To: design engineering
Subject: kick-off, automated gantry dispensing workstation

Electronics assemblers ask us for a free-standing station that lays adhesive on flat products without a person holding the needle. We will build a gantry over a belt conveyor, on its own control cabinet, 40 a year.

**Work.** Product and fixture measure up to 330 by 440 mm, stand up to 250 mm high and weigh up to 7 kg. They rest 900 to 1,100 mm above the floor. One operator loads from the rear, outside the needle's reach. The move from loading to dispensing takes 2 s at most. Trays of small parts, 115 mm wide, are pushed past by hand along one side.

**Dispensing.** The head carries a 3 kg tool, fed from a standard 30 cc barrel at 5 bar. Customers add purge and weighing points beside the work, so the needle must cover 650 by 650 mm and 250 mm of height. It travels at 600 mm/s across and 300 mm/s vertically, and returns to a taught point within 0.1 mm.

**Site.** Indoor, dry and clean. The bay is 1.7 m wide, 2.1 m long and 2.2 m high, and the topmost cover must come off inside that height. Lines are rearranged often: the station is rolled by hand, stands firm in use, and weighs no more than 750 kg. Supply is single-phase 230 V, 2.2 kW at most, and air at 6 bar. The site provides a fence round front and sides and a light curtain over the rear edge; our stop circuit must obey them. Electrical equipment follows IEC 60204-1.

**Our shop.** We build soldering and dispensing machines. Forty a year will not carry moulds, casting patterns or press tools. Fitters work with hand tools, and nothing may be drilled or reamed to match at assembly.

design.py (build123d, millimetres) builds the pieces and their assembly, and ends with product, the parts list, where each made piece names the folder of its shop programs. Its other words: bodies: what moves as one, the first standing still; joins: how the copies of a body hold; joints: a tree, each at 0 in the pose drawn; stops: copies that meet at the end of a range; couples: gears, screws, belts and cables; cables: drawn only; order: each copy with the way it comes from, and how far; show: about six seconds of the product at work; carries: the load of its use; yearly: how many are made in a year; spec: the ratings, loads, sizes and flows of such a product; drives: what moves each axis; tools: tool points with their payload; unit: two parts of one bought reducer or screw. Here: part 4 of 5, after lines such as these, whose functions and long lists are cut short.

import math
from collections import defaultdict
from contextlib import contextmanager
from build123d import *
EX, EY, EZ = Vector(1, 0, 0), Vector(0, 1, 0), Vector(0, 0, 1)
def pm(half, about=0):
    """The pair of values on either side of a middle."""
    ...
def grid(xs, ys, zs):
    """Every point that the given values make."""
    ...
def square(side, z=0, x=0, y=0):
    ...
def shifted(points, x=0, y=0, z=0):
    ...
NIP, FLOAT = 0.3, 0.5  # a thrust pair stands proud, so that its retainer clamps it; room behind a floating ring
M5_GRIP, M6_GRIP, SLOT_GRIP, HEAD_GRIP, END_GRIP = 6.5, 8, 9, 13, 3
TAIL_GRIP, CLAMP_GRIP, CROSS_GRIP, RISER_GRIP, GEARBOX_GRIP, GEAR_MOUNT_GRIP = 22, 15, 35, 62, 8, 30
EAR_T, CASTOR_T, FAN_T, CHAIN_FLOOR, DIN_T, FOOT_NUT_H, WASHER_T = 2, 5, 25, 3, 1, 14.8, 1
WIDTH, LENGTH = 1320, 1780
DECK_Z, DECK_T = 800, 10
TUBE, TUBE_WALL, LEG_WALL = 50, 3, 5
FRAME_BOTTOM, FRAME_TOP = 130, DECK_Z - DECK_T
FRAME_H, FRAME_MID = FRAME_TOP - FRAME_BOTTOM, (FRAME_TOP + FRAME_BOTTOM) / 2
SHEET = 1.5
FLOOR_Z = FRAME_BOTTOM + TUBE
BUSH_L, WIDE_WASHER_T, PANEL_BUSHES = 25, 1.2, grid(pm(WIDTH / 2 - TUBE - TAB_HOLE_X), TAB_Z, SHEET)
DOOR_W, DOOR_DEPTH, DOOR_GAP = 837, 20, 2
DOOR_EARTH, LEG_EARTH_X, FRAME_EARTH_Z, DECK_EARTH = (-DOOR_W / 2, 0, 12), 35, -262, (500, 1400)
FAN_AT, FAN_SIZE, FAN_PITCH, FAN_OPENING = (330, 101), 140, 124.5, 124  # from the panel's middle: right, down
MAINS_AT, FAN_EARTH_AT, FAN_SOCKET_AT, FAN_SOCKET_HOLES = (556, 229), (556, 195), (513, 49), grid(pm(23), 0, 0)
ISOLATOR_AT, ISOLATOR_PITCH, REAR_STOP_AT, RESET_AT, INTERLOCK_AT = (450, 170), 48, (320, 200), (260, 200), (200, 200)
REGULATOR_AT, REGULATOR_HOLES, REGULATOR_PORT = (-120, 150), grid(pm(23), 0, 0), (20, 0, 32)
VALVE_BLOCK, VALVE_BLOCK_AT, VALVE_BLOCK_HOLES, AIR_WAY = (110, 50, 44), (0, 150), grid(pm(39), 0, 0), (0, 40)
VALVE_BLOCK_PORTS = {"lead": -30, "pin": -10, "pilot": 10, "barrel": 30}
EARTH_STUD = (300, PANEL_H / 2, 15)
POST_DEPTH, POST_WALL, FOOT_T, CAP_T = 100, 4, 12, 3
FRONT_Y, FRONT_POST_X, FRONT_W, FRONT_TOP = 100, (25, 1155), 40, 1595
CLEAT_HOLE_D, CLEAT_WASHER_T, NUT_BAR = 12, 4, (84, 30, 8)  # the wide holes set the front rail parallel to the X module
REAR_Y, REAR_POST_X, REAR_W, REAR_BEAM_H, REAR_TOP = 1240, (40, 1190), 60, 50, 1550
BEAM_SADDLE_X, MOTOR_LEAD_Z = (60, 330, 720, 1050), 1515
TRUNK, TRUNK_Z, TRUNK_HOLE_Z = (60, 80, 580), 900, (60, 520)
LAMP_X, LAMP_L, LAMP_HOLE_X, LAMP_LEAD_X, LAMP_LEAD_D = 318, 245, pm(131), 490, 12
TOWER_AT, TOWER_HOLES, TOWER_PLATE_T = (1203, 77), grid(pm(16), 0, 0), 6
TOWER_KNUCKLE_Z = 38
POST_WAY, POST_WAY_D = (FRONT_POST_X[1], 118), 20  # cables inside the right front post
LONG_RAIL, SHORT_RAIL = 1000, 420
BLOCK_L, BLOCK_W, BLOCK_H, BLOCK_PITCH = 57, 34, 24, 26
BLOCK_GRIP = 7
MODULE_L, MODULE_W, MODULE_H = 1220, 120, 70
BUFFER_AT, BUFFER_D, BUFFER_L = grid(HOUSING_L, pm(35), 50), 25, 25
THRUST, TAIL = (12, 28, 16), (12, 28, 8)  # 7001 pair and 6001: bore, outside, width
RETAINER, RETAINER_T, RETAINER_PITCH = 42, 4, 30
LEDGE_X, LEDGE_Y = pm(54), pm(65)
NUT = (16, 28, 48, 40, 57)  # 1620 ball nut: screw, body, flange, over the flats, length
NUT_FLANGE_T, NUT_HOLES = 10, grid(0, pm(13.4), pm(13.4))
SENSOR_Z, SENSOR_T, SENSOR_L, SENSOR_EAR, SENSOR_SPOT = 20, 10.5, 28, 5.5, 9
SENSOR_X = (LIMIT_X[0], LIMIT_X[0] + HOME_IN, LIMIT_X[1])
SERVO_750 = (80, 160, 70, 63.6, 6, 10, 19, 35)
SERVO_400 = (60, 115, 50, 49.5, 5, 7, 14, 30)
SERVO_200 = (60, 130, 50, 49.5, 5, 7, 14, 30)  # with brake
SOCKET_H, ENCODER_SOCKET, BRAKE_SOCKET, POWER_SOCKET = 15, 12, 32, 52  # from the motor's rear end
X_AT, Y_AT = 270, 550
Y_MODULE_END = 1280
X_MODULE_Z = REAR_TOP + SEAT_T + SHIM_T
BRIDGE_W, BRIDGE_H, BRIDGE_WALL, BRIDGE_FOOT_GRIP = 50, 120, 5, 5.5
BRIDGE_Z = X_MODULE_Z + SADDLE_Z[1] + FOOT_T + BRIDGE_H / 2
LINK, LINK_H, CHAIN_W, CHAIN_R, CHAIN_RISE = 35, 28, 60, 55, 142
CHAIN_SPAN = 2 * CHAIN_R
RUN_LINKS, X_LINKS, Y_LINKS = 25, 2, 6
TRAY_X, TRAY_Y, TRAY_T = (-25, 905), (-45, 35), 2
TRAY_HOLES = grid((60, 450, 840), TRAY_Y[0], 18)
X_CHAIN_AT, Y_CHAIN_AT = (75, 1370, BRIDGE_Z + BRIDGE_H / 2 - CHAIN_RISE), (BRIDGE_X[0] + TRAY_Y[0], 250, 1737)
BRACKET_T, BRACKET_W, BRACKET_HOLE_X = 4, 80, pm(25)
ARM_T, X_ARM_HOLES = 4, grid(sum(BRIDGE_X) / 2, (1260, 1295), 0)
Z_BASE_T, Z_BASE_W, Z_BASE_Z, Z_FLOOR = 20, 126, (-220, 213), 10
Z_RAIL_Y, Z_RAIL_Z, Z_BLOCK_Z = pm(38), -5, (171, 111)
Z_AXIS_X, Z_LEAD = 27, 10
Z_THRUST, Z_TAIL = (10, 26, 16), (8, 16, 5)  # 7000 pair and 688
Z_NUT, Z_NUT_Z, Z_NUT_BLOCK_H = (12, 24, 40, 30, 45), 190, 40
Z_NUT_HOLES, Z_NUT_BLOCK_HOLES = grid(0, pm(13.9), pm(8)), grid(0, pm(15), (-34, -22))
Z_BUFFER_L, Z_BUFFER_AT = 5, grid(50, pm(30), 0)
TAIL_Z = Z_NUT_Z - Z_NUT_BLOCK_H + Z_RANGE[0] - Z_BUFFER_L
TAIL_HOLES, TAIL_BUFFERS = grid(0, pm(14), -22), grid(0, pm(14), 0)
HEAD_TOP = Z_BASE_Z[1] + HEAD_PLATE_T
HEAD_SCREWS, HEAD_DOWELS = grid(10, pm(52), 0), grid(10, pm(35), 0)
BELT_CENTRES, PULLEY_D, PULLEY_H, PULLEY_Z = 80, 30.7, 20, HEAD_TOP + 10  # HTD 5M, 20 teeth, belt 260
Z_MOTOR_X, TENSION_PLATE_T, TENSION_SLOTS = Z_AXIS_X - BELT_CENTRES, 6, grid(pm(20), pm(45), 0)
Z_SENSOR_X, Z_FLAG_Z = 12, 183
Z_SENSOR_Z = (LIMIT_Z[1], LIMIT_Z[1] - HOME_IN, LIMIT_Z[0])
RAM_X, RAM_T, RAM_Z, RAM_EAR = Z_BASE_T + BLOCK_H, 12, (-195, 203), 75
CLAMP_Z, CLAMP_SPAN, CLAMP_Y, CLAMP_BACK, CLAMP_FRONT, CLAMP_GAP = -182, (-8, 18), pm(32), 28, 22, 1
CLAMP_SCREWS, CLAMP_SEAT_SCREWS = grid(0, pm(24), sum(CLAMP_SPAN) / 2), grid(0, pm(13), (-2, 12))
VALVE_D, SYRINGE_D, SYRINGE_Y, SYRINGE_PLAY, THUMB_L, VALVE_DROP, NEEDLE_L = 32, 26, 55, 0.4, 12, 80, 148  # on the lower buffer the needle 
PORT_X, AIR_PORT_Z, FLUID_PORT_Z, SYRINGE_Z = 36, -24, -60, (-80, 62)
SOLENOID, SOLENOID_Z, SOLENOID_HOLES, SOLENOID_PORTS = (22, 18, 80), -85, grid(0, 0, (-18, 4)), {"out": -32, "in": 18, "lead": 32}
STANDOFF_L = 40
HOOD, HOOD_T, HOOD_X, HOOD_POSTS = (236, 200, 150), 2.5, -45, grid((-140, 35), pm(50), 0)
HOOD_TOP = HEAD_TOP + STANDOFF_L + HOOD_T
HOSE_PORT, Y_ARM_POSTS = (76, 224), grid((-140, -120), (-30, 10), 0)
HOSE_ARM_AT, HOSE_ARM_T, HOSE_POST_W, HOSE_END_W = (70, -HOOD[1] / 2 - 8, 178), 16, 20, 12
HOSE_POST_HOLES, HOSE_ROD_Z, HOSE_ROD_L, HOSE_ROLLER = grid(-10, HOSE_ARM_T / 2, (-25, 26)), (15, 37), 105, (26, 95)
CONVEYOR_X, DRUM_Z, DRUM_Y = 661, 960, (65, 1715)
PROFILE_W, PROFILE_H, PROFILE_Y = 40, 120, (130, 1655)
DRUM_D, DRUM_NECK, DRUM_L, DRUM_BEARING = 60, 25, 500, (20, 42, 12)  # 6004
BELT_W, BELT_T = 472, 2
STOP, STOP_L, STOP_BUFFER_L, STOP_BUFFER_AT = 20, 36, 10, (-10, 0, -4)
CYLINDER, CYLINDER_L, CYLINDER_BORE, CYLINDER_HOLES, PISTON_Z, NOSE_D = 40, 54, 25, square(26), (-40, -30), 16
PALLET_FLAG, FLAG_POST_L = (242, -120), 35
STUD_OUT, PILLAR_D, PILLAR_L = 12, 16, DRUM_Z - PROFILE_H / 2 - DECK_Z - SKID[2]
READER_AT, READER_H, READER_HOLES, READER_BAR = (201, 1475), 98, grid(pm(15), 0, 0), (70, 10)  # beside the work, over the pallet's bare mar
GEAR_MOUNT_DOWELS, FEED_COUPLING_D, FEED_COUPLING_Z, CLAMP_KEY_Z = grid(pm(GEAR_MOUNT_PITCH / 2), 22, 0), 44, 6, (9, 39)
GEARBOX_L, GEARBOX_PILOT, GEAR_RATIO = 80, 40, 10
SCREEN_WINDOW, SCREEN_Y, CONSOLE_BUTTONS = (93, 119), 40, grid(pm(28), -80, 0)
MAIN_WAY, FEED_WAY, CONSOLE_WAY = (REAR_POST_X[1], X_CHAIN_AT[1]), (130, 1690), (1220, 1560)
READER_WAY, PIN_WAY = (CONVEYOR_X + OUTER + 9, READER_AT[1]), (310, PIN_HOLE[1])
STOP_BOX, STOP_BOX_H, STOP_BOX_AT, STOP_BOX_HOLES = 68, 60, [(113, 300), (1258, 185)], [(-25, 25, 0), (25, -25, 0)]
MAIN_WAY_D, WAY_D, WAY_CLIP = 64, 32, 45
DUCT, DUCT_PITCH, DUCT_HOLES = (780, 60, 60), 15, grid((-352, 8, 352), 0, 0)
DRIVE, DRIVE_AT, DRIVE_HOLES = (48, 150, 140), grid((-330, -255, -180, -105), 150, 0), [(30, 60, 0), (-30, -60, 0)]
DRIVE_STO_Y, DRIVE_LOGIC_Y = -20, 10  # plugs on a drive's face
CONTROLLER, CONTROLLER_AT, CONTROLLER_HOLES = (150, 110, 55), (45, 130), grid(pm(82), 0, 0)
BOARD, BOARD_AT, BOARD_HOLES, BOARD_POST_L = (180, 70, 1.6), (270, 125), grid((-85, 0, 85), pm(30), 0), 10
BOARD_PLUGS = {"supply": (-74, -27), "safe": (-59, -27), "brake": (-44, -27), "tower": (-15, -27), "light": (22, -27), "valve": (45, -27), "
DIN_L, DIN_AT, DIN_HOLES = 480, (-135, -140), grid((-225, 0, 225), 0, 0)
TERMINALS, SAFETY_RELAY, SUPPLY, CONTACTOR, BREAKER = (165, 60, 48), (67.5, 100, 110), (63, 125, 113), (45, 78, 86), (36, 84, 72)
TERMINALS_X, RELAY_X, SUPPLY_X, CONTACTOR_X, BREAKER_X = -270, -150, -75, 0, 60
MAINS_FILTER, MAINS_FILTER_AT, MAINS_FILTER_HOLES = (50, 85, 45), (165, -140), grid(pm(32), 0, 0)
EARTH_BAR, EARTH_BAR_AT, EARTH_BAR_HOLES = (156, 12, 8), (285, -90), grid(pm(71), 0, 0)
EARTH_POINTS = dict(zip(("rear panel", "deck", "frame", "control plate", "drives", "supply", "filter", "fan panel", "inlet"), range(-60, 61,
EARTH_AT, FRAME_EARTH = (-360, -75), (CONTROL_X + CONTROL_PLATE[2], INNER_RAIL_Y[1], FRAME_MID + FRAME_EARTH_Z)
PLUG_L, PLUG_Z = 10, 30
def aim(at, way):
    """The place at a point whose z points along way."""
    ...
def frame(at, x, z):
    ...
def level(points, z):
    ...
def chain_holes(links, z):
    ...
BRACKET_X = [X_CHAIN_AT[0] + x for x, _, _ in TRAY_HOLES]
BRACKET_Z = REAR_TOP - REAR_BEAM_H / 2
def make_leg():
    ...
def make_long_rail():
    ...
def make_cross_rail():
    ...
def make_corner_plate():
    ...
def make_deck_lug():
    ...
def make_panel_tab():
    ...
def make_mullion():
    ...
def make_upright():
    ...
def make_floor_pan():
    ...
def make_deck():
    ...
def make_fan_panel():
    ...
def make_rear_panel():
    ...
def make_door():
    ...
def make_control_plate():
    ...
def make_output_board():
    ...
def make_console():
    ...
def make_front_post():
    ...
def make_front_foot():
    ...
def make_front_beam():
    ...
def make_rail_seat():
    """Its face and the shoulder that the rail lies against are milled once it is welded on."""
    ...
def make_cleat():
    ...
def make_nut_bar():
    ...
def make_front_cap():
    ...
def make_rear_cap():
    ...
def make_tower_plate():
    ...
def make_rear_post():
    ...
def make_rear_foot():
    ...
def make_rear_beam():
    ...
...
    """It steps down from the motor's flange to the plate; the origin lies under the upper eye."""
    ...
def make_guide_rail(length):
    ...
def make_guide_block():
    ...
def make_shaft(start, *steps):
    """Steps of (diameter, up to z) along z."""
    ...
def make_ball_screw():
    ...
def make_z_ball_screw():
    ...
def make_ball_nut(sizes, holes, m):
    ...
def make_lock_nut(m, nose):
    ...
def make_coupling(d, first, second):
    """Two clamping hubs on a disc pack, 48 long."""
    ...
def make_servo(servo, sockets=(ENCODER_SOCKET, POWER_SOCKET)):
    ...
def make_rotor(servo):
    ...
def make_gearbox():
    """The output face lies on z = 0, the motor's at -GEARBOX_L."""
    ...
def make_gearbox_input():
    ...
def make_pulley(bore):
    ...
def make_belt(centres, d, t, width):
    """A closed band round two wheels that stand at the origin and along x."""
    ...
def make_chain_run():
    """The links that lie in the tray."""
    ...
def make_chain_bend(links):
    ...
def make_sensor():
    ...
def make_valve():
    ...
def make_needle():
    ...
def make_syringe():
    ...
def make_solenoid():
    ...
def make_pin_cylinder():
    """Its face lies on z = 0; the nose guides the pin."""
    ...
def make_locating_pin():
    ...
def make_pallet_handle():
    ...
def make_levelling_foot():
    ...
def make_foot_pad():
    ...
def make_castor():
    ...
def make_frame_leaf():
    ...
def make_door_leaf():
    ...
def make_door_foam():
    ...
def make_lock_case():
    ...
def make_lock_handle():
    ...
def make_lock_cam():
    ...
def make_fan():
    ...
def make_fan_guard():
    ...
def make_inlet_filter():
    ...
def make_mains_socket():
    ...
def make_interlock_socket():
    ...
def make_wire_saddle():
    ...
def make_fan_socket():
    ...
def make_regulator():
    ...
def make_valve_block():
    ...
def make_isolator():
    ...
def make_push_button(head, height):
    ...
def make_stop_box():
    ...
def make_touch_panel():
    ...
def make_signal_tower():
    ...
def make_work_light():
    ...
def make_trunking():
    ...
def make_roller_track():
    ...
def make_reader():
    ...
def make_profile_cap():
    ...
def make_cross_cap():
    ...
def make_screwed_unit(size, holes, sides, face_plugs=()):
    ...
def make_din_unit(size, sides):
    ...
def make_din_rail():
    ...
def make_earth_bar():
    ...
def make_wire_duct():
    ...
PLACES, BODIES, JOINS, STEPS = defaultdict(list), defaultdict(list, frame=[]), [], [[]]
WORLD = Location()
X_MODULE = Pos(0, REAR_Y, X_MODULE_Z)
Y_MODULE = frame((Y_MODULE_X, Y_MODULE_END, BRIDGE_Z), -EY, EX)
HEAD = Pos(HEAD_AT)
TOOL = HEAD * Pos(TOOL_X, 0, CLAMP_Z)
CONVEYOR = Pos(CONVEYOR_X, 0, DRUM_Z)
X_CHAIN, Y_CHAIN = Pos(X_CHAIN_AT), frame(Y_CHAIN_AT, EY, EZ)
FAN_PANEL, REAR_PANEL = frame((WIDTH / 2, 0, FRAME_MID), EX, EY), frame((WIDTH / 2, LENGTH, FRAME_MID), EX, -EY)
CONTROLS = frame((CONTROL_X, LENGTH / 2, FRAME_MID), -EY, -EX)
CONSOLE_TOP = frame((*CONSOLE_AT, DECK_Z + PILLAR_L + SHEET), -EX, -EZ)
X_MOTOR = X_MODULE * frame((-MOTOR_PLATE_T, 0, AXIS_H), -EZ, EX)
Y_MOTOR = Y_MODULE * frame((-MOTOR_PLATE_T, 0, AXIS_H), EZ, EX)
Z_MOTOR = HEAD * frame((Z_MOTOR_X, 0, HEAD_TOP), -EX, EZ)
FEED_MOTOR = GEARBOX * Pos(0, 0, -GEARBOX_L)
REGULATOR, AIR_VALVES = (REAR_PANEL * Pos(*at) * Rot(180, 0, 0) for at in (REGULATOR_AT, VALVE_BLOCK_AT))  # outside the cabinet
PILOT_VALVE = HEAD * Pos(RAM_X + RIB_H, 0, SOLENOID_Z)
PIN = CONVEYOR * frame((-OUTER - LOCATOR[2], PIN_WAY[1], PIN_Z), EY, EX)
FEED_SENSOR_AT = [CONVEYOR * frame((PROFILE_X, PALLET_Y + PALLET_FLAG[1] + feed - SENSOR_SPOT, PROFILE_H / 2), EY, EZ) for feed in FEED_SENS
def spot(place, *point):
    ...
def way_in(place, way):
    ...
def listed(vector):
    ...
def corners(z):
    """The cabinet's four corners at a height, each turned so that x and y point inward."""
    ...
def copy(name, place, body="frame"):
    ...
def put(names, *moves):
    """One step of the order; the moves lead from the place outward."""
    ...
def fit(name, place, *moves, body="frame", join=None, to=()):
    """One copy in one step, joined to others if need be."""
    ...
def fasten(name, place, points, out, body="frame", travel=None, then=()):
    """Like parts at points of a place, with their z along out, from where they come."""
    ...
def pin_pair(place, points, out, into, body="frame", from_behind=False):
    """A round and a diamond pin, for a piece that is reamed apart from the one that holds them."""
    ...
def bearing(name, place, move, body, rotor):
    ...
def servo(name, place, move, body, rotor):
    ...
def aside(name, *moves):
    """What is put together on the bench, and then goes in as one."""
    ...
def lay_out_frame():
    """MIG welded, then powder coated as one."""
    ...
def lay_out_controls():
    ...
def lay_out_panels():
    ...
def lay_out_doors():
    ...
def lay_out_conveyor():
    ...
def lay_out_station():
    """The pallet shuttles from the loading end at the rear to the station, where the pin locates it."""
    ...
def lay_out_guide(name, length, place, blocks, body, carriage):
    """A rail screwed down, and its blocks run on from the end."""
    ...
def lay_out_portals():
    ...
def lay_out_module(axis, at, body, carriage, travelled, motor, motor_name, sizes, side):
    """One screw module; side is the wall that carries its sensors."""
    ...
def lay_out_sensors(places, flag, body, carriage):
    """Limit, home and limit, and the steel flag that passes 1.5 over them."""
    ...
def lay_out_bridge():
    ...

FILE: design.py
def lay_out_head():
    screw_at = HEAD * Pos(Z_AXIS_X, 0, 0)
    nut, tail, plate = screw_at * Pos(0, 0, Z_NUT_Z), screw_at * Pos(0, 0, TAIL_Z), HEAD * Pos(0, 0, Z_BASE_Z[1])
    flange = nut * frame((0, 0, 0), -EZ, EX)
    with aside("Z unit", EX * 15, EZ * 350):
        base = fit("Z base", HEAD, body="head")
        pin_pair(plate, HEAD_DOWELS, EZ, base, "head")
        for y in Z_RAIL_Y:
            lay_out_guide("Short guide rail", SHORT_RAIL, HEAD * frame((Z_BASE_T, y, Z_RAIL_Z), EZ, EX), [z - Z_RAIL_Z for z in Z_BLOCK_Z], "head", "ram")
        fit("Tail block", tail, EX * 40, body="head")
        fasten("Cap screw M4x30", HEAD, shifted(TAIL_HOLES, Z_FLOOR + TAIL_GRIP, 0, TAIL_Z), EX, "head")
        fasten("Z buffer", tail, TAIL_BUFFERS, EZ, "head")
        with aside("Z screw", EZ * 15, EX * 60):
            screw, _ = put([copy("Z ball screw", screw_at, "z screw"), copy("Z ball nut", flange, "ram")])
            fit("Z nut block", nut, -EZ * 400, body="ram")
            fasten("Cap screw M4x20", flange, shifted(Z_NUT_HOLES, -NUT_FLANGE_T), -EX, "ram")
            _, inner = bearing("Z tail bearing", tail * Pos(0, 0, -Z_TAIL[2]), -EZ * 20, "head", "z screw")
        with aside("head plate", EZ * 70):
            fit("Head plate", plate, body="head")
            fasten("Z buffer", plate, Z_BUFFER_AT, -EZ, "head")
            fasten("Standoff M4x40", plate, Y_ARM_POSTS, -EZ, "head")
            fit("Y chain arm", Y_CHAIN * Pos(0, 0, CHAIN_RISE), -EZ * 20, body="head")
            fasten("Button screw M4x10", plate, level(Y_ARM_POSTS, -STANDOFF_L - ARM_T), -EZ, "head")
        fasten("Cap screw M6x25", plate, level(HEAD_SCREWS, HEAD_GRIP), EZ, "head")
        top = screw_at * Pos(0, 0, HEAD_TOP + NIP)
        bearing("Z thrust pair", top * Pos(0, 0, -Z_THRUST[2]), EZ * 60, "head", "z screw")
        JOINS.append([inner, screw, "press"])
        fit("Bearing retainer", top, EZ * 40, body="head")
        fasten("Cap screw M4x12", top, square(RETAINER_PITCH, RETAINER_T), EZ, "head")
        fit("Lock nut M10", top, EZ * 40, body="z screw")
        fit("Screw pulley", screw_at * Pos(0, 0, PULLEY_Z), EZ * 30, body="z screw", join="clamp", to=[screw])
        with aside("Z motor", EZ * 150):
            fit("Tension plate", Z_MOTOR, body="head")
            _, shaft = servo("200 W servo", Z_MOTOR, -EZ * 40, "head", "z rotor")
            fasten("Cap screw M5x12", Z_MOTOR, square(SERVO_200[3], -SERVO_200[5]), -EZ, "head")
            fit("Motor pulley", HEAD * Pos(Z_MOTOR_X, 0, PULLEY_Z), EZ * 30, body="z rotor", join="clamp", to=[shaft])
        STEPS[-1].append({"put": [copy("Z belt", HEAD * Pos(Z_MOTOR_X, 0, PULLEY_Z + 6), "head")], "in_place": "wound"})  # an endless belt, walked over the flanges while the motor is slid in
        fasten("Washer M5", Z_MOTOR, level(TENSION_SLOTS, TENSION_PLATE_T), EZ, "head")
        fasten("Cap screw M5x16", Z_MOTOR, level(TENSION_SLOTS, TENSION_PLATE_T + WASHER_T), EZ, "head")
        with aside("ram", EX * 40):
            fit("Ram", HEAD * Pos(RAM_X, 0, 0), body="ram")
            fit("Tool seat", TOOL, EX * 20, body="ram")
            fasten("Cap screw M5x16", TOOL, shifted(CLAMP_SEAT_SCREWS, -CLAMP_BACK - M5_GRIP), -EX, "ram")
            fit("Pilot solenoid", PILOT_VALVE, EX * 20, body="ram")
            fasten("Cap screw M4x30", PILOT_VALVE, shifted(SOLENOID_HOLES, SOLENOID[0]), EX, "ram")
        feet = [p for y in Z_RAIL_Y for z in Z_BLOCK_Z for p in grid(0, pm(BLOCK_PITCH / 2, y), pm(BLOCK_PITCH / 2, z))]
        fasten("Cap screw M4x12", HEAD, shifted(feet, RAM_X + BLOCK_GRIP), EX, "ram")
        fasten("Cap screw M4x16", HEAD, shifted(Z_NUT_BLOCK_HOLES, RAM_X + BLOCK_GRIP, 0, Z_NUT_Z), EX, "ram")
        lay_out_sensors([HEAD * frame((Z_SENSOR_X, -Z_BASE_W / 2, z), EZ, -EY) for z in Z_SENSOR_Z], HEAD * frame((RAM_X + RAM_T / 2, -RAM_EAR, Z_FLAG_Z), -EZ, -EY), "head", "ram")
    fasten("Cap screw M6x25", HEAD, grid(HEAD_GRIP, LEDGE_X, LEDGE_Y), EX, "head")
    fasten("Button screw M4x10", Y_CHAIN, chain_holes(Y_LINKS, CHAIN_RISE + ARM_T), EZ, "head")
    with aside("dispensing valve", EX * 50):
        valve = fit("Dispensing valve", TOOL, body="ram")
        fit("Needle", TOOL * Pos(0, 0, -VALVE_DROP), -EZ * 20, body="ram")
    fit("Tool cap", TOOL, EX * 40, body="ram", join="clamp", to=[valve])
    fasten("Cap screw M5x25", TOOL, shifted(CLAMP_SCREWS, CLAMP_GRIP), EX, "ram")
    syringe = TOOL * Pos(-SYRINGE_PLAY / 2, SYRINGE_Y, 0)
    fit("Syringe", syringe, EZ * 100, EX * 60, body="ram")
    fasten("Thumb screw", syringe, [(SYRINGE_D / 2 + THUMB_L, 0, 0)], EX, "ram")


def lay_out_chains():
    for x in BRACKET_X:
        bracket = Pos(x, REAR_Y + POST_DEPTH / 2, BRACKET_Z)
        fit("Tray bracket", bracket, EY * 50)
        fasten("Button screw M4x8", bracket, grid(BRACKET_HOLE_X, BRACKET_T, 0), EY)
    for axis, at, body, carriage in (("X", X_CHAIN, "frame", "bridge"), ("Y", Y_CHAIN, "bridge", "head")):
        fit("Chain tray", at, way_in(at, EY) * 100, body=body)
        fasten("Button screw M4x8", at, shifted(TRAY_HOLES, y=TRAY_T), EY, body)
        put([copy("Chain run", at, body), copy(f"{axis} chain bend", at, carriage)], EZ * 15, way_in(at, EY) * 100)
        fasten("Button screw M4x10", at, chain_holes(RUN_LINKS, CHAIN_FLOOR), EZ, body)
        fasten("Nut M4", at, chain_holes(RUN_LINKS, -TRAY_T), -EZ, body)
    fit("X chain arm", X_CHAIN * Pos(0, 0, CHAIN_RISE), EZ * 20, body="bridge")
    fasten("Button screw M5x10", WORLD, level(X_ARM_HOLES, BRIDGE_Z + BRIDGE_H / 2 + ARM_T), EZ, "bridge")
    fasten("Button screw M4x10", X_CHAIN, chain_holes(X_LINKS, CHAIN_RISE + ARM_T), EZ, "bridge")


def lay_out_hood():
    arm = HEAD * Pos(HOSE_ARM_AT)
    end = arm * Pos(HOSE_ROD_L, 0, 0)
    fasten("Standoff M4x40", HEAD, level(HOOD_POSTS, HEAD_TOP), EZ, "head")
    with aside("hood", EZ * 170):
        fit("Hose post", arm, body="head")
        fasten("Hose rod", arm, grid(0, 0, HOSE_ROD_Z), EX, "head")
        fasten("Cap screw M5x16", arm, grid(-M5_GRIP, 0, HOSE_ROD_Z), -EX, "head", 40)
        fit("Hose end", end, EX * 20, body="head")
        fasten("Cap screw M5x16", end, grid(M5_GRIP, 0, HOSE_ROD_Z), EX, "head")
        fasten("Hose saddle", end, [(HOSE_END_W, 0, 0)], EX, "head")
        fasten("Cap screw M5x20", end, [(HOSE_END_W - M5_GRIP, 0, 0)], -EX, "head")
        hood = fit("Hood", HEAD * frame((HOOD_X, 0, HOOD_TOP), EX, -EZ), EY * 30, body="head")
        fasten("Button screw M4x10", arm, shifted(HOSE_POST_HOLES, y=HOOD_T), EY, "head")
        fit("Hose grommet", HEAD * aim((HOOD_X + HOOD[0] / 2, *HOSE_PORT), EX), EX * 20, body="head", join="press", to=[hood])
    fasten("Button screw M4x10", HEAD, level(HOOD_POSTS, HOOD_TOP), EZ, "head")


lay_out_frame()
lay_out_controls()
lay_out_doors()
lay_out_panels()
lay_out_conveyor()
lay_out_station()
lay_out_portals()
lay_out_module("X", X_MODULE, "frame", "bridge", X_AT, X_MOTOR, "750 W servo", SERVO_750, 1)
lay_out_bridge()
lay_out_module("Y", Y_MODULE, "bridge", "head", Y_MODULE_END - Y_AT, Y_MOTOR, "400 W servo", SERVO_400, -1)
lay_out_chains()
lay_out_head()
lay_out_hood()


# Cables: a route is a list of (body, point); its corners are rounded

CABLES = []
POWER, SIGNAL, ENCODER, AIR, EARTH = "black rubber", "dark grey plastic", "#23382c plastic", "#d9dde0 plastic", "#7fa828 plastic"
LANE, DUCT_ENDS = 8, pm(-DUCT[0] / 2 - 60)


def on(body, place, *points):
    return [(body, spot(place, p)) for p in points]


def fixed(*points):
    return on("frame", WORLD, *points)


def cable(d, finish, route):
    points = [p for _, p in route]
    legs = [b - a for a, b in zip(points, points[1:])]
    room = [leg.length / (1 if k in (0, len(legs) - 1) else 2) for k, leg in enumerate(legs)]
    ways = [leg.normalized() for leg in legs]
    through = [(route[0][0], points[0], ways[0])]
    for k, (body, corner) in enumerate(route[1:-1]):
        a, b = ways[k], ways[k + 1]
        in_chain = any(abs(leg.length - CHAIN_SPAN) <= 2 * LANE + 0.1 and abs(leg.Z) > leg.length - 0.1 and corner.Z > X_CHAIN_AT[2] for leg in legs[k:k + 2])
        reach = min((CHAIN_R + LANE if in_chain or body == "ram" else 4 * d) * math.tan(math.radians(a.get_angle(b)) / 2), room[k], room[k + 1])
        through += [(body, corner - a * reach, a), (body, corner + b * reach, b)]
    through.append((route[-1][0], points[-1], ways[-1]))
    kept = [p for p, q in zip(through, through[1:]) if (p[1] - q[1]).length > 1] + through[-1:]
    CABLES.append({"d": d, "finish": finish, "through": [[body, listed(p), listed(way)] for body, p, way in kept]})


def beside(route, offset):
    """The route of one cable of a bundle, which keeps its place in the bundle round each corner."""
    points = [p for _, p in route]
    ways = [(b - a).normalized() for a, b in zip(points, points[1:])]
    out = [(route[0][0], points[0] + offset)]
    for (body, corner), a, b in zip(route[1:], ways, ways[1:] + ways[-1:]):
        mitre = (a + b).normalized()
        out.append((body, corner + offset - a * (offset.dot(mitre) / a.dot(mitre))))
        offset = offset - mitre * (2 * offset.dot(mitre))
    return out


def plug(at, size, number, away=False):
    """A unit's plug, counted from its middle, on the side toward the duct or away from it."""
    side = math.copysign(1, at[1]) * (1 if away else -1)
    return (at[0] + number * DUCT_PITCH, at[1] + side * (size[1] / 2 + PLUG_L), PLUG_Z)


def rail_plug(x, size, number):
    return plug((x, DIN_AT[1]), size, number)


def terminal(number):
    return rail_plug(TERMINALS_X, TERMINALS, number)


def controller(number):
    return plug(CONTROLLER_AT, CONTROLLER, number)


def earth(name):
    return (EARTH_BAR_AT[0] + EARTH_POINTS[name], EARTH_BAR_AT[1] + EARTH_BAR[1] / 2, EARTH_BAR[2] / 2)


def board_plug(name):
    x, y = BOARD_PLUGS[name]
    return (BOARD_AT[0] + x, BOARD_AT[1] + y, BOARD_POST_L + BOARD[2] + 3)


def into_duct(start, y, z):
    """From a plug, through the nearest slot, to a lane of the wiring duct."""
    x, side = DUCT_PITCH * round(start[0] / DUCT_PITCH), math.copysign(1, start[1])
    bend = [(x, side * (DUCT[1] / 2 + 14), z)] if abs(x - start[0]) > 1 else []
    return on("frame", CONTROLS, start, *bend, (x, y, z))


def link(d, finish, start, end, z=PLUG_Z):
    cable(d, finish, into_duct(start, 0, z) + into_duct(end, 0, z)[::-1])


def socket(body, motor, sizes, place, *approach):
    """The last points of a cable to a motor: straight into the top of a socket."""
    x, z = sizes[0] / 2 + SOCKET_H, place - sizes[1]
    return on(body, motor, *[(x + dx, dy, z) for dx, dy in approach], (x, 0, z))


def leave(start, y, z, end):
    return into_duct(start, y, z) + on("frame", CONTROLS, (end, y, z))


def behind(panel, at, depth, x=0, y=0):
    return on("frame", panel * Pos(at[0] + x, at[1] + y), (0, 0, depth + 70), (0, 0, depth))


def under(way, x=0):
    """Through the clip under the deck, which takes the pull, to the foot of a hole."""
    inward = math.copysign(1, WIDTH / 2 - way[0])
    return fixed(*grid((way[0] + 3 * WAY_CLIP * inward, way[0] + x), way[1], FRAME_TOP - 24 + x * inward))


def from_valve_block(port):
    """Down from the valve block, and in through the rear panel's gland."""
    x, out = VALVE_BLOCK_PORTS[port], VALVE_BLOCK[2] / 2
    dx, dy, _ = square(5)[list(VALVE_BLOCK_PORTS).index(port)]
    return on("frame", AIR_VALVES, *grid(x, (VALVE_BLOCK[1] / 2, 50), out)) + on("frame", REAR_PANEL * Pos(*AIR_WAY), *grid(dx, dy, (-out, 150)))


def sensors(body, places):
    """The leads of an axis's three sensors are spliced into a five-core trunk; drawn from sensor to sensor"""
    for a, b in zip(places, places[1:]):
        step = (b - a).normalized() * SENSOR_L / 2
        cable(4, SIGNAL, [(body, a + step), (body, b - step)])
    step = (places[0] - places[1]).normalized()
    return [(body, places[0] + step * 45), (body, places[0] + step * SENSOR_L / 2)]


def wire_earth():
    """Each wire has a point of its own on the earth bar."""
    front, rear = DUCT_ENDS
    cable(4, EARTH, leave(earth("inlet"), -20, 12, front) + behind(FAN_PANEL, MAINS_AT, 14, 0, 7))
    cable(4, EARTH, leave(earth("fan panel"), -14, 12, front) + behind(FAN_PANEL, FAN_EARTH_AT, 4, -5))
    cable(4, EARTH, leave(earth("rear panel"), -14, 12, rear) + on("frame", REAR_PANEL * Pos(EARTH_STUD), (0, -4, 95), (0, -4, 5)))
    cable(4, EARTH, leave(earth("frame"), -20, 12, rear) + on("frame", Pos(FRAME_EARTH), (-4, 60, 0), (-4, 5, 0)))
    cable(4, EARTH, leave(earth("deck"), 20, 12, rear) + on("frame", Pos(*DECK_EARTH, FRAME_TOP), (0, -60, -60), (0, -45, -4), (0, -5, -4)))
    link(4, EARTH, earth("control plate"), (EARTH_AT[0], EARTH_AT[1] + 5, 2.5), 12)
    link(4, EARTH, earth("drives"), terminal(-5), 12)
    link(4, EARTH, earth("supply"), rail_plug(SUPPLY_X, SUPPLY, 0), 12)
    link(4, EARTH, earth("filter"), plug(MAINS_FILTER_AT, MAINS_FILTER, 1), 12)
    for k, at in enumerate(corners(FRAME_MID), 1):
        door = on(f"door {k}", at, *grid(DOOR_EARTH[2], TUBE + DOOR_GAP + 4, (5, 90)))
        cable(3, EARTH, door + on("frame", at, *grid(LEG_EARTH_X, TUBE + 2.5, (90, 5))))


def wire_cabinet():
    front, rear = DUCT_ENDS
    breaker, contactor = (lambda n: rail_plug(BREAKER_X, BREAKER, n)), (lambda n: rail_plug(CONTACTOR_X, CONTACTOR, n))
    supply, relay = (lambda n: rail_plug(SUPPLY_X, SUPPLY, n)), (lambda n: rail_plug(RELAY_X, SAFETY_RELAY, n))

    def choke(number):
        return plug(MAINS_FILTER_AT, MAINS_FILTER, number)

    def to_console(at, depth, x):
        below = under(CONSOLE_WAY, x) + fixed((CONSOLE_WAY[0] + x, CONSOLE_WAY[1], DECK_Z + 18))
        return below + on("frame", CONSOLE_TOP, (at[0], at[1], PILLAR_L + SHEET - 18), (at[0], at[1], depth))

    floor = fixed(*grid(spot(FAN_PANEL, *MAINS_AT).X, (250, LENGTH - 280), FLOOR_Z + SHEET + 7))
    cable(8.5, POWER, behind(FAN_PANEL, MAINS_AT, 14)[::-1] + floor + behind(REAR_PANEL, ISOLATOR_AT, 60, 10))
    cable(6, POWER, leave(breaker(-1), -10, 44, rear) + behind(REAR_PANEL, ISOLATOR_AT, 60, -10))
    link(6, POWER, breaker(1), choke(1))
    link(6, POWER, choke(-1), contactor(1), 38)
    link(6, POWER, choke(0), supply(1), 22)
    link(6, POWER, contactor(-1), terminal(5), 38)
    link(4, POWER, supply(-1), terminal(4), 22)
    for k, at in enumerate(DRIVE_AT):
        link(6, POWER, terminal((-2, -3, -1, 0)[k]), plug(at, DRIVE, -1), 36)
    for number, end in ((3, controller(-4)), (2, board_plug("supply")), (1, relay(-2))):
        link(4, POWER, terminal(number), end, 16)
    link(3, SIGNAL, relay(1), contactor(0))  # coil
    link(3, SIGNAL, relay(-1), contactor(0), 26)  # mirror contact, to the feedback input
    link(3, SIGNAL, relay(1), board_plug("safe"), 22)
    link(3, SIGNAL, relay(2), controller(-1), 26)  # calls the controlled stop
    tip, loop = DRIVE[2] + PLUG_L, DRIVE[2] + 35
    for source, x, y in ((relay(2), -4 * DUCT_PITCH, DRIVE_STO_Y), (terminal(-4), -3 * DUCT_PITCH, DRIVE_LOGIC_Y)):  # from drive to drive
        row, plugs = DRIVE_AT[0][1] + y, [at[0] for at in DRIVE_AT[::-1]]
        cable(4, SIGNAL, leave(source, 0, 44, x) + on("frame", CONTROLS, *grid(x, row, (44, loop)), *grid(plugs[0] + 4, row, (loop, tip))))
        for a, b in zip(plugs, plugs[1:]):
            cable(4, SIGNAL, on("frame", CONTROLS, *grid(a - 4, row, (tip, loop)), *grid(b + 4, row, (loop, tip))))
    tops = [plug(at, DRIVE, n, True) for at in DRIVE_AT for n in pm(1)][1:] + [plug(CONTROLLER_AT, CONTROLLER, n, True) for n in pm(3)] + [board_plug("commands")]
    for a, b in zip(tops[::2], tops[1::2]):
        cable(4, ENCODER, on("frame", CONTROLS, a, (a[0], 262, a[2]), (b[0], 262, b[2]), b))
    cable(3, POWER, leave(terminal(2), -20, 22, front) + behind(FAN_PANEL, FAN_SOCKET_AT, 21.5, 6))
    cable(3, POWER, behind(FAN_PANEL, FAN_SOCKET_AT, 21.5, -6)[::-1] + behind(FAN_PANEL, FAN_AT, 26.5, 64, -44))
    cable(4, SIGNAL, leave(relay(0), 20, 22, rear) + behind(REAR_PANEL, REAR_STOP_AT, 42))
    cable(4, SIGNAL, leave(relay(-1), 12, 40, rear) + behind(REAR_PANEL, RESET_AT, 42))
    cable(5, SIGNAL, leave(relay(1), 12, 28, rear) + behind(REAR_PANEL, INTERLOCK_AT, 12))
    cable(4, SIGNAL, leave(relay(0), 20, 36, rear) + to_console(CONSOLE_BUTTONS[0], 42, 7))
    for k, at in enumerate(STOP_BOX_AT):
        cable(4, SIGNAL, leave(relay(0), 20, 30 + LANE * k, front) + under(at) + fixed((*at, DECK_Z + STOP_BOX_H - 42)))
    cable(4, SIGNAL, leave(controller(-3), 4, 40, rear) + to_console(CONSOLE_BUTTONS[1], 42, -7))
    cable(5, SIGNAL, leave(controller(-3), 12, 48, rear) + to_console((0, SCREEN_Y), 30, 0))
    beam, knuckle = FRONT_TOP - FRONT_W / 2, FRONT_TOP + TOWER_PLATE_T + TOWER_KNUCKLE_Z
    x, y = POST_WAY
    tower = under(POST_WAY, 3) + fixed((x + 3, y, knuckle), (TOWER_AT[0], y + 4, knuckle), (TOWER_AT[0], TOWER_AT[1] + 20, knuckle))
    cable(5, SIGNAL, leave(board_plug("tower"), -8, 16, front) + tower)
    back = FRONT_Y + POST_DEPTH / 2 + 20
    light = under(POST_WAY, -4) + fixed((x - 4, y, beam), (LAMP_LEAD_X, y, beam), (LAMP_LEAD_X, back, beam), (LAMP_X + LAMP_L / 2, back, beam))
    cable(4, POWER, leave(board_plug("light"), 8, 16, front) + light)
    cable(8, AIR, on("frame", REGULATOR, REGULATOR_PORT) + on("frame", AIR_VALVES, (-VALVE_BLOCK[0] / 2, *REGULATOR_PORT[1:])))
    cable(4, POWER, leave(board_plug("air"), 0, 22, rear) + from_valve_block("lead")[::-1])


def wire_conveyor():
    front, rear = DUCT_ENDS
    for number, finish, place, x in ((0, POWER, POWER_SOCKET, 5), (1, ENCODER, ENCODER_SOCKET, -5)):
        rise = under(FEED_WAY, x) + fixed((FEED_WAY[0] + x, FEED_WAY[1], DECK_Z + 25))
        cable(5, finish, leave(plug(DRIVE_AT[3], DRIVE, number), 8 * number, 50, rear) + rise + socket("frame", FEED_MOTOR, SERVO_400, place, (30, 0)))
    (x, y), across = READER_WAY, fixed((700, 1380, 560))
    head = spot(CONVEYOR, READER_AT[0] + 24, y, PROFILE_H / 2 + PILLAR_L - 20)
    cable(5, SIGNAL, leave(controller(-2), -20, 50, rear) + across + under(READER_WAY, 3) + fixed((x + 3, y, head.Z), head))
    trunk = sensors("frame", [spot(at, 0, 0, SENSOR_T / 2) for at in FEED_SENSOR_AT[::-1]])
    cable(4, SIGNAL, leave(controller(3), -12, 50, rear) + across + under(READER_WAY, -3) + fixed(*grid(x - 3, (y, y - 150), trunk[0][1].Z)) + trunk)
    across, ports = fixed((650, PIN_WAY[1], 700)), PIN.position.Z - CYLINDER / 2
    for finish, source, dx in ((AIR, from_valve_block("pin"), -3), (SIGNAL, leave(controller(4), 12, 44, front) + fixed((650, 420, 520)), 3)):
        cable(4, finish, source + across + under(PIN_WAY, dx) + fixed((PIN_WAY[0] + dx, PIN_WAY[1], ports)))

def wire_gantry():
    """One bundle from the wiring duct, up the right rear post and through both chains."""
    start = spot(CONTROLS, 12 - DUCT[0] / 2, 0, PLUG_Z)
    trunk_y, low, high = REAR_Y + POST_DEPTH / 2 + TRUNK[1] / 2 + 4, CHAIN_RISE - LINK_H / 2 - CHAIN_SPAN, CHAIN_RISE - LINK_H / 2

    def chain(at, body, carriage):
        return on(body, at, (RUN_LINKS * LINK + 50, 0, low), (RUN_LINKS * LINK, 0, low)) + on(carriage, at, (-CHAIN_R, 0, low), (-CHAIN_R, 0, high))

    rise = fixed(start, (start.X, MAIN_WAY[1], start.Z), (start.X, MAIN_WAY[1], 650), (*MAIN_WAY, 650), (*MAIN_WAY, DECK_Z + 25), (MAIN_WAY[0], trunk_y, TRUNK_Z - 5), (MAIN_WAY[0], trunk_y, TRUNK_Z + TRUNK[2] + 15))
    x_top, over = X_CHAIN_AT[2] + high, 1798
    route = rise + fixed((*MAIN_WAY, 1570), (*MAIN_WAY, X_CHAIN_AT[2] + low)) + chain(X_CHAIN, "frame", "bridge")
    to_bridge = len(route)
    route += on("bridge", WORLD, (185, MAIN_WAY[1], x_top), (185, MAIN_WAY[1], over), (Y_CHAIN_AT[0], MAIN_WAY[1], over), (Y_CHAIN_AT[0], 1270, over))
    route += chain(Y_CHAIN, "bridge", "head") + on("head", Y_CHAIN, (Y_LINKS * LINK + 26, 0, high))

    def lane(source, tier, row, count=None):
        """A lead starts at a plug on the control plate, and a tube at a port of the valve block."""
        offset = Vector((tier - 0.5) * LANE, 0, row * LANE)
        if source in VALVE_BLOCK_PORTS:
            return from_valve_block(source) + beside(route, offset)[3:]
        return into_duct(source, offset.Z, PLUG_Z - offset.X) + beside(route, offset)[1:count]

    inputs = [controller(n) for n in (0, 1, 2)]
    wall = (MODULE_W + SENSOR_T) / 2
    for number, finish, place in ((0, POWER, POWER_SOCKET), (1, ENCODER, ENCODER_SOCKET)):
        x_drive, y_drive, z_drive = (plug(at, DRIVE, number) for at in DRIVE_AT[:3])
        along = fixed(*grid((1120, 10), REAR_Y + 70 + LANE * number, MOTOR_LEAD_Z))
        cable(6, finish, lane(x_drive, -1, number, len(rise)) + along + socket("frame", X_MOTOR, SERVO_750, place, (28, 0)))
        out = lane(y_drive, 0, 1 - 2 * number, to_bridge)
        cable(5, finish, out + [("bridge", Vector(264, out[-1][1].Y, out[-1][1].Z))] + socket("bridge", Y_MOTOR, SERVO_400, place, (45, 0)))
        cable(5, finish, lane(z_drive, 0, -2 * number) + socket("head", Z_MOTOR, SERVO_200, place, (70, 0)))
    cable(4, POWER, lane(board_plug("brake"), 0, 2) + socket("head", Z_MOTOR, SERVO_200, BRAKE_SOCKET, (70, 0)))
    x_sensors = sensors("frame", [spot(X_MODULE, x, wall, SENSOR_Z) for x in SENSOR_X[::-1]])
    cable(4, SIGNAL, lane(inputs[0], -1, 2, len(rise)) + fixed((1160, REAR_Y + wall, X_MODULE_Z + SENSOR_Z)) + x_sensors[1:])
    y_sensors = sensors("bridge", [spot(Y_MODULE, x, -wall, SENSOR_Z) for x in SENSOR_X])
    cable(4, SIGNAL, lane(inputs[1], 1, 2, to_bridge + 2) + on("bridge", Y_MODULE, (40, -wall, SENSOR_Z)) + y_sensors[1:])
    z_sensors = sensors("head", [spot(HEAD, Z_SENSOR_X, -(Z_BASE_W + SENSOR_T) / 2, z) for z in Z_SENSOR_Z])
    cable(4, SIGNAL, lane(inputs[2], 1, -2) + on("head", HEAD, (-105, -70, 160), (-40, -70, 160), (-25, -68, 231)) + z_sensors)
    saddle = HEAD * Pos(HOSE_ARM_AT) * Pos(HOSE_ROD_L + HOSE_END_W + 25, 0, 0)
    tip, top = grid(0, SYRINGE_Y, SYRINGE_Z)
    cable(4, AIR, on("ram", TOOL, tip, (0, SYRINGE_Y, -100), (58, 0, -100), (58, 0, FLUID_PORT_Z), (PORT_X, 0, FLUID_PORT_Z)))  # adhesive

    def solenoid(port, reach):
        return on("ram", PILOT_VALVE, *grid((reach, SOLENOID[0] + PLUG_L), 0, SOLENOID_PORTS[port]))

    cable(4, AIR, solenoid("out", 54)[::-1] + on("ram", TOOL, *grid((54, PORT_X), 0, AIR_PORT_Z)))
    lines = [("pilot", on("ram", TOOL, (70, 0, -140)) + solenoid("in", 70)),
             ("barrel", on("ram", TOOL, (60, SYRINGE_Y, -130), (60, SYRINGE_Y, 90), (0, SYRINGE_Y, 90), top)),
             (board_plug("valve"), on("ram", TOOL, (82, 0, -140)) + solenoid("lead", 82))]
    for k, ((source, port), (dy, dz)) in enumerate(zip(lines, ((-2.3, -1.3), (2.3, -1.3), (0, 2.6)))):
        out = lane(source, 1, k - 1)
        y, z, x, r = Y_AT + HOSE_PORT[0] + dy, BRIDGE_Z + HOSE_PORT[1] + dz, 12 * k, HOSE_ROLLER[0] / 2 + 3
        out += on("head", WORLD, *grid(74 + 5 * k, (Y_AT - 10, y), out[-1][1].Z), *grid((74 + 5 * k, spot(saddle, x - 6, 0, 0).X), y, z))
        out += on("head", saddle, (x - 6, 60, -r), (x - 6, -r, -r), (x - 3, -r, r), (x, r, r), (x, r, -40))  # a turn round the saddle takes the pull
        cable(4, AIR, out + on("ram", saddle, (x, r + 30, -520)) + port)


wire_earth()
wire_cabinet()
wire_conveyor()
wire_gantry()


def placed(name, piece):
    return [place * piece for place in PLACES[name]]


if __name__ == "__main__":
    assembly = Compound(children=[
        *placed("Leg", make_leg()),  # Leg
        *placed("Long rail", make_long_rail()),  # Long rail
        *placed("Cross rail", make_cross_rail()),  # Cross rail
        *placed("Corner plate", make_corner_plate()),  # Corner plate
        *placed("Deck lug", make_deck_lug()),  # Deck lug
        *placed("Mullion", make_mullion()),  # Mullion
        *placed("Upright", make_upright()),  # Upright
        *placed("Floor pan", make_floor_pan()),  # Floor pan
        *placed("Fan panel", make_fan_panel()),  # Fan panel
        *placed("Rear panel", make_rear_panel()),  # Rear panel
        *placed("Door", make_door()),  # Door
        *placed("Console", make_console()),  # Console
        *placed("Deck", make_deck()),  # Deck
        *placed("Control plate", make_control_plate()),  # Control plate
        *placed("Output board", make_output_board()),  # Output board
        *placed("Front post", make_front_post()),  # Front post
        *placed("Front foot", make_front_foot()),  # Front foot
        *placed("Front beam", make_front_beam()),  # Front beam
        *placed("Cleat", make_cleat()),  # Cleat
        *placed("Nut bar", make_nut_bar()),  # Nut bar
        *placed("Front cap", make_front_cap()),  # Front cap
        *placed("Rear cap", make_rear_cap()),  # Rear cap
        *placed("Tower plate", make_tower_plate()),  # Tower plate
        *placed("Rear post", make_rear_post()),  # Rear post
        *placed("Rear foot", make_rear_foot()),  # Rear foot
        *placed("Rear beam", make_rear_beam()),  # Rear beam
        *placed("Module seat", make_module_seat()),  # Module seat
        *placed("Module body", make_module_body()),  # Module body
        *placed("Module cover", make_module_cover()),  # Module cover
        *placed("Conveyor rail", make_conveyor_rail()),  # Conveyor rail
        *placed("Lane rail", make_lane_rail()),  # Lane rail
        *placed("Bearing housing", make_bearing_housing()),  # Bearing housing
        *placed("X motor plate", make_x_motor_plate()),  # X motor plate
        *placed("Y motor plate", make_y_motor_plate()),  # Y motor plate
        *placed("End plate", make_end_plate()),  # End plate
        *placed("Saddle", make_saddle()),  # Saddle
        *placed("Nut block", make_nut_block()),  # Nut block
        *placed("Slider plate", make_slider_plate()),  # Slider plate
        *placed("Side plate", make_side_plate()),  # Side plate
        *placed("Front plate", make_front_plate()),  # Front plate
        *placed("Z base", make_z_base()),  # Z base
        *placed("Head plate", make_head_plate()),  # Head plate
        *placed("Tension plate", make_tension_plate()),  # Tension plate
        *placed("Z nut block", make_z_nut_block()),  # Z nut block
        *placed("Tail block", make_tail_block()),  # Tail block
        *placed("Ram", make_ram()),  # Ram
        *placed("Tool seat", make_tool_seat()),  # Tool seat
        *placed("Tool cap", make_tool_cap()),  # Tool cap
        *placed("Hose post", make_hose_post()),  # Hose post
        *placed("Hose end", make_hose_end()),  # Hose end
        *placed("Left cheek", make_left_cheek()),  # Left cheek
        *placed("Right cheek", make_right_cheek()),  # Right cheek
        *placed("Drive cheek", make_drive_cheek()),  # Drive cheek
        *placed("Riser", make_riser()),  # Riser
        *placed("Jack block", make_jack_block()),  # Jack block
        *placed("Gearbox mount", make_gearbox_mount()),  # Gearbox mount
        *placed("Skid", make_skid()),  # Skid
        *placed("Pillar", make_pillar()),  # Pillar
        *placed("Guard post", make_guard_post()),  # Guard post
        *placed("Reader bar", make_reader_bar()),  # Reader bar
        *placed("Pallet", make_pallet()),  # Pallet
        *placed("Cross plate", make_cross_plate()),  # Cross plate
        *placed("Bearing retainer", make_bearing_retainer()),  # Bearing retainer
        *placed("Sensor flag", make_sensor_flag()),  # Sensor flag
        *placed("Tray bracket", make_tray_bracket()),  # Tray bracket
        *placed("X chain arm", make_x_chain_arm()),  # X chain arm
        *placed("Y chain arm", make_y_chain_arm()),  # Y chain arm
        *placed("Stand", make_stand()),  # Stand
        *placed("Lane arm", make_lane_arm()),  # Lane arm
        *placed("Idler drum", make_idler_drum()),  # Idler drum
        *placed("Drive drum", make_drive_drum()),  # Drive drum
        *placed("Bridge beam", make_bridge_beam()),  # Bridge beam
        *placed("Bridge foot", make_bridge_foot()),  # Bridge foot
        *placed("Chain tray", make_chain_tray()),  # Chain tray
        *placed("Hood", make_hood()),  # Hood
        *placed("Drive guard", make_drive_guard()),  # Drive guard
        *placed("Guard back", make_guard_back()),  # Guard back
        *placed("Hose rod", make_hose_rod()),  # Hose rod
        *placed("Slider bed", make_slider_bed()),  # Slider bed
        *placed("Hose saddle", make_hose_saddle()),  # Hose saddle
        *placed("Work plate", make_work_plate()),  # Work plate
        *placed("Shim", make_shim()),  # Shim
        *placed("Pallet stop", make_pallet_stop()),  # Pallet stop
        *placed("Panel tab", make_panel_tab()),  # Panel tab
        *placed("Rail seat", make_rail_seat()),  # Rail seat
        *placed("Bridge cover", make_bridge_cover()),  # Bridge cover
        *placed("Nip block", make_nip_block()),  # Nip block
        *placed("Locator plate", make_locator_plate()),  # Locator plate
        *placed("Locating vee", make_locating_vee()),  # Locating vee
        *placed("Long guide rail", make_guide_rail(LONG_RAIL)),  # Long guide rail
        *placed("Short guide rail", make_guide_rail(SHORT_RAIL)),  # Short guide rail
        *placed("Guide block", make_guide_block()),  # Guide block
        *placed("Ball screw", make_ball_screw()),  # Ball screw
        *placed("Ball nut", make_ball_nut(NUT, NUT_HOLES, 5)),  # Ball nut
        *placed("Z ball screw", make_z_ball_screw()),  # Z ball screw
        *placed("Z ball nut", make_ball_nut(Z_NUT, Z_NUT_HOLES, 4)),  # Z ball nut
        *placed("Lock nut M12", make_lock_nut(12, 6)),  # Lock nut M12
        *placed("Lock nut M10", make_lock_nut(10, 4)),  # Lock nut M10
        *placed("Thrust pair outer ring", make_outer_ring(*THRUST)),  # Thrust pair outer ring
        *placed("Thrust pair inner ring", make_inner_ring(*THRUST)),  # Thrust pair inner ring
        *placed("Z thrust pair outer ring", make_outer_ring(*Z_THRUST)),  # Z thrust pair outer ring
        *placed("Z thrust pair inner ring", make_inner_ring(*Z_THRUST)),  # Z thrust pair inner ring
        *placed("Tail bearing outer ring", make_outer_ring(*TAIL)),  # Tail bearing outer ring
        *placed("Tail bearing inner ring", make_inner_ring(*TAIL)),  # Tail bearing inner ring
        *placed("Z tail bearing outer ring", make_outer_ring(*Z_TAIL)),  # Z tail bearing outer ring
        *placed("Z tail bearing inner ring", make_inner_ring(*Z_TAIL)),  # Z tail bearing inner ring
        *placed("Drum bearing outer ring", make_outer_ring(*DRUM_BEARING)),  # Drum bearing outer ring
        *placed("Drum bearing inner ring", make_inner_ring(*DRUM_BEARING)),  # Drum bearing inner ring
        *placed("X coupling", make_coupling(40, SERVO_750[6], 10)),  # X coupling
        *placed("Y coupling", make_coupling(34, SERVO_400[6], 10)),  # Y coupling
        *placed("Feed coupling", make_coupling(FEED_COUPLING_D, 14, 14)),  # Feed coupling
        *placed("750 W servo stator", make_servo(SERVO_750)),  # 750 W servo stator
        *placed("750 W servo rotor", make_rotor(SERVO_750)),  # 750 W servo rotor
        *placed("400 W servo stator", make_servo(SERVO_400)),  # 400 W servo stator
        *placed("400 W servo rotor", make_rotor(SERVO_400)),  # 400 W servo rotor
        *placed("200 W servo stator", make_servo(SERVO_200, (ENCODER_SOCKET, BRAKE_SOCKET, POWER_SOCKET))),  # 200 W servo stator
        *placed("200 W servo rotor", make_rotor(SERVO_200)),  # 200 W servo rotor
        *placed("Gearbox case", make_gearbox()),  # Gearbox case
        *placed("Gearbox input", make_gearbox_input()),  # Gearbox input
        *placed("Gearbox output", make_shaft(36 - GEARBOX_L, (14, 35))),  # Gearbox output
        *placed("Motor pulley", make_pulley(SERVO_200[6])),  # Motor pulley
        *placed("Screw pulley", make_pulley(8)),  # Screw pulley
        *placed("Z belt", make_belt(BELT_CENTRES, PULLEY_D, 1.7, 9)),  # Z belt
        *placed("Conveyor belt", make_belt(DRUM_Y[1] - DRUM_Y[0], DRUM_D, BELT_T, BELT_W)),  # Conveyor belt
        *placed("Buffer", make_buffer(BUFFER_D, BUFFER_L, 6)),  # Buffer
        *placed("Z buffer", make_buffer(10, Z_BUFFER_L, 4)),  # Z buffer
        *placed("Stop buffer", make_buffer(10, STOP_BUFFER_L, 4)),  # Stop buffer
        *placed("Proximity sensor", make_sensor()),  # Proximity sensor
        *placed("Chain run", make_chain_run()),  # Chain run
        *placed("X chain bend", make_chain_bend(X_LINKS)),  # X chain bend
        *placed("Y chain bend", make_chain_bend(Y_LINKS)),  # Y chain bend
        *placed("Dispensing valve", make_valve()),  # Dispensing valve
        *placed("Needle", make_needle()),  # Needle
        *placed("Syringe", make_syringe()),  # Syringe
        *placed("Pilot solenoid", make_solenoid()),  # Pilot solenoid
        *placed("Pin cylinder", make_pin_cylinder()),  # Pin cylinder
        *placed("Locating pin", make_locating_pin()),  # Locating pin
        *placed("Pallet handle", make_pallet_handle()),  # Pallet handle
        *placed("Pallet tag", make_ring(5, 30, 3)),  # Pallet tag
        *placed("Levelling foot", make_levelling_foot()),  # Levelling foot
        *placed("Foot pad", make_foot_pad()),  # Foot pad
        *placed("Castor", make_castor()),  # Castor
        *placed("Frame leaf", make_frame_leaf()),  # Frame leaf
        *placed("Door leaf", make_door_leaf()),  # Door leaf
        *placed("Lock case", make_lock_case()),  # Lock case
        *placed("Lock handle", make_lock_handle()),  # Lock handle
        *placed("Bright lock handle", make_lock_handle()),  # Bright lock handle
        *placed("Lock cam", make_lock_cam()),  # Lock cam
        *placed("Fan", make_fan()),  # Fan
        *placed("Fan guard", make_fan_guard()),  # Fan guard
        *placed("Inlet filter", make_inlet_filter()),  # Inlet filter
        *placed("Mains socket", make_mains_socket()),  # Mains socket
        *placed("Union nut", make_nut(16, 24, 8)),  # Union nut
        *placed("Fan socket", make_fan_socket()),  # Fan socket
        *placed("Filter regulator", make_regulator()),  # Filter regulator
        *placed("Main switch", make_isolator()),  # Main switch
        *placed("Stop button", make_push_button(40, 30)),  # Stop button
        *placed("Reset button", make_push_button(26, 15)),  # Reset button
        *placed("Start button", make_push_button(26, 15)),  # Start button
        *placed("Stop box", make_stop_box()),  # Stop box
        *placed("Ring nut", make_nut(22, 27, 5)),  # Ring nut
        *placed("Touch panel", make_touch_panel()),  # Touch panel
        *placed("Signal tower", make_signal_tower()),  # Signal tower
        *placed("Work light", make_work_light()),  # Work light
        *placed("Trunking", make_trunking()),  # Trunking
        *placed("Roller track", make_roller_track()),  # Roller track
        *placed("Track roller", make_ring(4.1, 28, 16)),  # Track roller
        *placed("Profile cap", make_profile_cap()),  # Profile cap
        *placed("Cross cap", make_cross_cap()),  # Cross cap
        *placed("Pallet reader", make_reader()),  # Pallet reader
        *placed("Servo drive", make_screwed_unit(DRIVE, DRIVE_HOLES, pm(1), (DRIVE_STO_Y, DRIVE_LOGIC_Y))),  # Servo drive
        *placed("Motion controller", make_screwed_unit(CONTROLLER, CONTROLLER_HOLES, pm(1))),  # Motion controller
        *placed("Mains filter", make_screwed_unit(MAINS_FILTER, MAINS_FILTER_HOLES, [1])),  # Mains filter
        *placed("Valve block", make_valve_block()),  # Valve block
        *placed("Breaker", make_din_unit(BREAKER, [1])),  # Breaker
        *placed("Contactor", make_din_unit(CONTACTOR, [1])),  # Contactor
        *placed("Power supply", make_din_unit(SUPPLY, [1])),  # Power supply
        *placed("Safety relay", make_din_unit(SAFETY_RELAY, [1])),  # Safety relay
        *placed("Terminal row", make_din_unit(TERMINALS, [1])),  # Terminal row
        *placed("DIN rail", make_din_rail()),  # DIN rail
        *placed("Wire duct", make_wire_duct()),  # Wire duct
        *placed("Earth bar", make_earth_bar()),  # Earth bar
        *placed("Earth lug", make_ring(4.3, 9, 1)),  # Earth lug
        *placed("Earth strap", make_earth_strap()),  # Earth strap
        *placed("Main gland", make_gland("Main gland", MAIN_WAY_D, DECK_T)),  # Main gland
        *placed("Feed gland", make_gland("Feed gland", WAY_D, DECK_T)),  # Feed gland
        *placed("Console gland", make_gland("Console gland", WAY_D, DECK_T)),  # Console gland
        *placed("Reader gland", make_gland("Reader gland", WAY_D, DECK_T)),  # Reader gland
        *placed("Post gland", make_gland("Post gland", POST_WAY_D, POST_WALL)),  # Post gland
        *placed("Pin gland", make_gland("Pin gland", POST_WAY_D, POST_WALL)),  # Pin gland
        *placed("Stop gland", make_gland("Stop gland", POST_WAY_D, POST_WALL)),  # Stop gland
        *placed("Air gland", make_gland("Air gland", POST_WAY_D, POST_WALL)),  # Air gland
        *placed("Beam grommet", make_grommet(POST_WAY_D, POST_WALL)),  # Beam grommet
        *placed("Lamp grommet", make_grommet(LAMP_LEAD_D, POST_WALL)),  # Lamp grommet
        *placed("Hose grommet", make_grommet(18, HOOD_T)),  # Hose grommet
        *placed("Large washer", make_ring(8.4, 23, CLEAT_WASHER_T)),  # Large washer
        *placed("Thumb screw", make_thumb_screw()),  # Thumb screw
        *placed("Door foam", make_door_foam()),  # Door foam
        *placed("Interlock socket", make_interlock_socket()),  # Interlock socket
        *placed("Wire saddle", make_wire_saddle()),  # Wire saddle
        *placed("Slot nut", make_slot_nut(6)),  # Slot nut
        *placed("Slot nut M3", make_slot_nut(3)),  # Slot nut M3
        *placed("Weld bush", make_weld_bush()),  # Weld bush
        *placed("Standoff M3x10", make_standoff(3, BOARD_POST_L)),  # Standoff M3x10
        *placed("Standoff M3x35", make_standoff(3, FLAG_POST_L)),  # Standoff M3x35
        *placed("Standoff M4x40", make_standoff(4, STANDOFF_L)),  # Standoff M4x40
        *placed("Dowel 5x16", make_dowel()),  # Dowel 5x16
        *placed("Diamond pin", make_dowel(relieved=True)),  # Diamond pin
        *placed("Nut M4", make_nut(4, 7, 3.2)),  # Nut M4
        *placed("Nut M5", make_nut(5, 8, 4.7)),  # Nut M5
        *placed("Nut M6", make_nut(6, 10, 5.2)),  # Nut M6
        *placed("Nut M16", make_nut(16, 24, 14.8)),  # Nut M16
        *placed("Earth stud", make_clinch_stud()),  # Earth stud
        *placed("Jack screw", make_set_screw(6, 40)),  # Jack screw
        *placed("Toothed washer", make_ring(4.3, 8, 0.5)),  # Toothed washer
        *placed("Toothed washer M5", make_ring(5.3, 10, 0.5)),  # Toothed washer M5
        *placed("Washer M5", make_ring(5.3, 10, WASHER_T)),  # Washer M5
        *placed("Wide washer M5", make_ring(5.3, 15, WIDE_WASHER_T)),  # Wide washer M5
        *placed("Stud M6x20", make_stud(6, 20)),  # Stud M6x20
        *placed("Button screw M4x6", make_button_screw(4, 6)),  # Button screw M4x6
        *placed("Button screw M4x8", make_button_screw(4, 8)),  # Button screw M4x8
        *placed("Button screw M4x10", make_button_screw(4, 10)),  # Button screw M4x10
        *placed("Button screw M4x12", make_button_screw(4, 12)),  # Button screw M4x12
        *placed("Button screw M5x10", make_button_screw(5, 10)),  # Button screw M5x10
        *placed("Button screw M6x12", make_button_screw(6, 12)),  # Button screw M6x12
        *placed("Cap screw M3x6", make_cap_screw(3, 6)),  # Cap screw M3x6
        *placed("Cap screw M3x10", make_cap_screw(3, 10)),  # Cap screw M3x10
        *placed("Cap screw M3x12", make_cap_screw(3, 12)),  # Cap screw M3x12
        *placed("Cap screw M4x12", make_cap_screw(4, 12)),  # Cap screw M4x12
        *placed("Cap screw M4x16", make_cap_screw(4, 16)),  # Cap screw M4x16
        *placed("Cap screw M4x20", make_cap_screw(4, 20)),  # Cap screw M4x20
        *placed("Cap screw M4x30", make_cap_screw(4, 30)),  # Cap screw M4x30
        *placed("Cap screw M4x35", make_cap_screw(4, 35)),  # Cap screw M4x35
        *placed("Cap screw M5x12", make_cap_screw(5, 12)),  # Cap screw M5x12
        *placed("Cap screw M5x16", make_cap_screw(5, 16)),  # Cap screw M5x16
        *placed("Cap screw M5x20", make_cap_screw(5, 20)),  # Cap screw M5x20
        *placed("Cap screw M5x25", make_cap_screw(5, 25)),  # Cap screw M5x25
        *placed("Cap screw M5x40", make_cap_screw(5, 40)),  # Cap screw M5x40
        *placed("Cap screw M6x16", make_cap_screw(6, 16)),  # Cap screw M6x16
        *placed("Cap screw M6x20", make_cap_screw(6, 20)),  # Cap screw M6x20
        *placed("Cap screw M6x25", make_cap_screw(6, 25)),  # Cap screw M6x25
        *placed("Cap screw M6x40", make_cap_screw(6, 40)),  # Cap screw M6x40
        *placed("Cap screw M6x45", make_cap_screw(6, 45)),  # Cap screw M6x45
        *placed("Cap screw M8x16", make_cap_screw(8, 16)),  # Cap screw M8x16
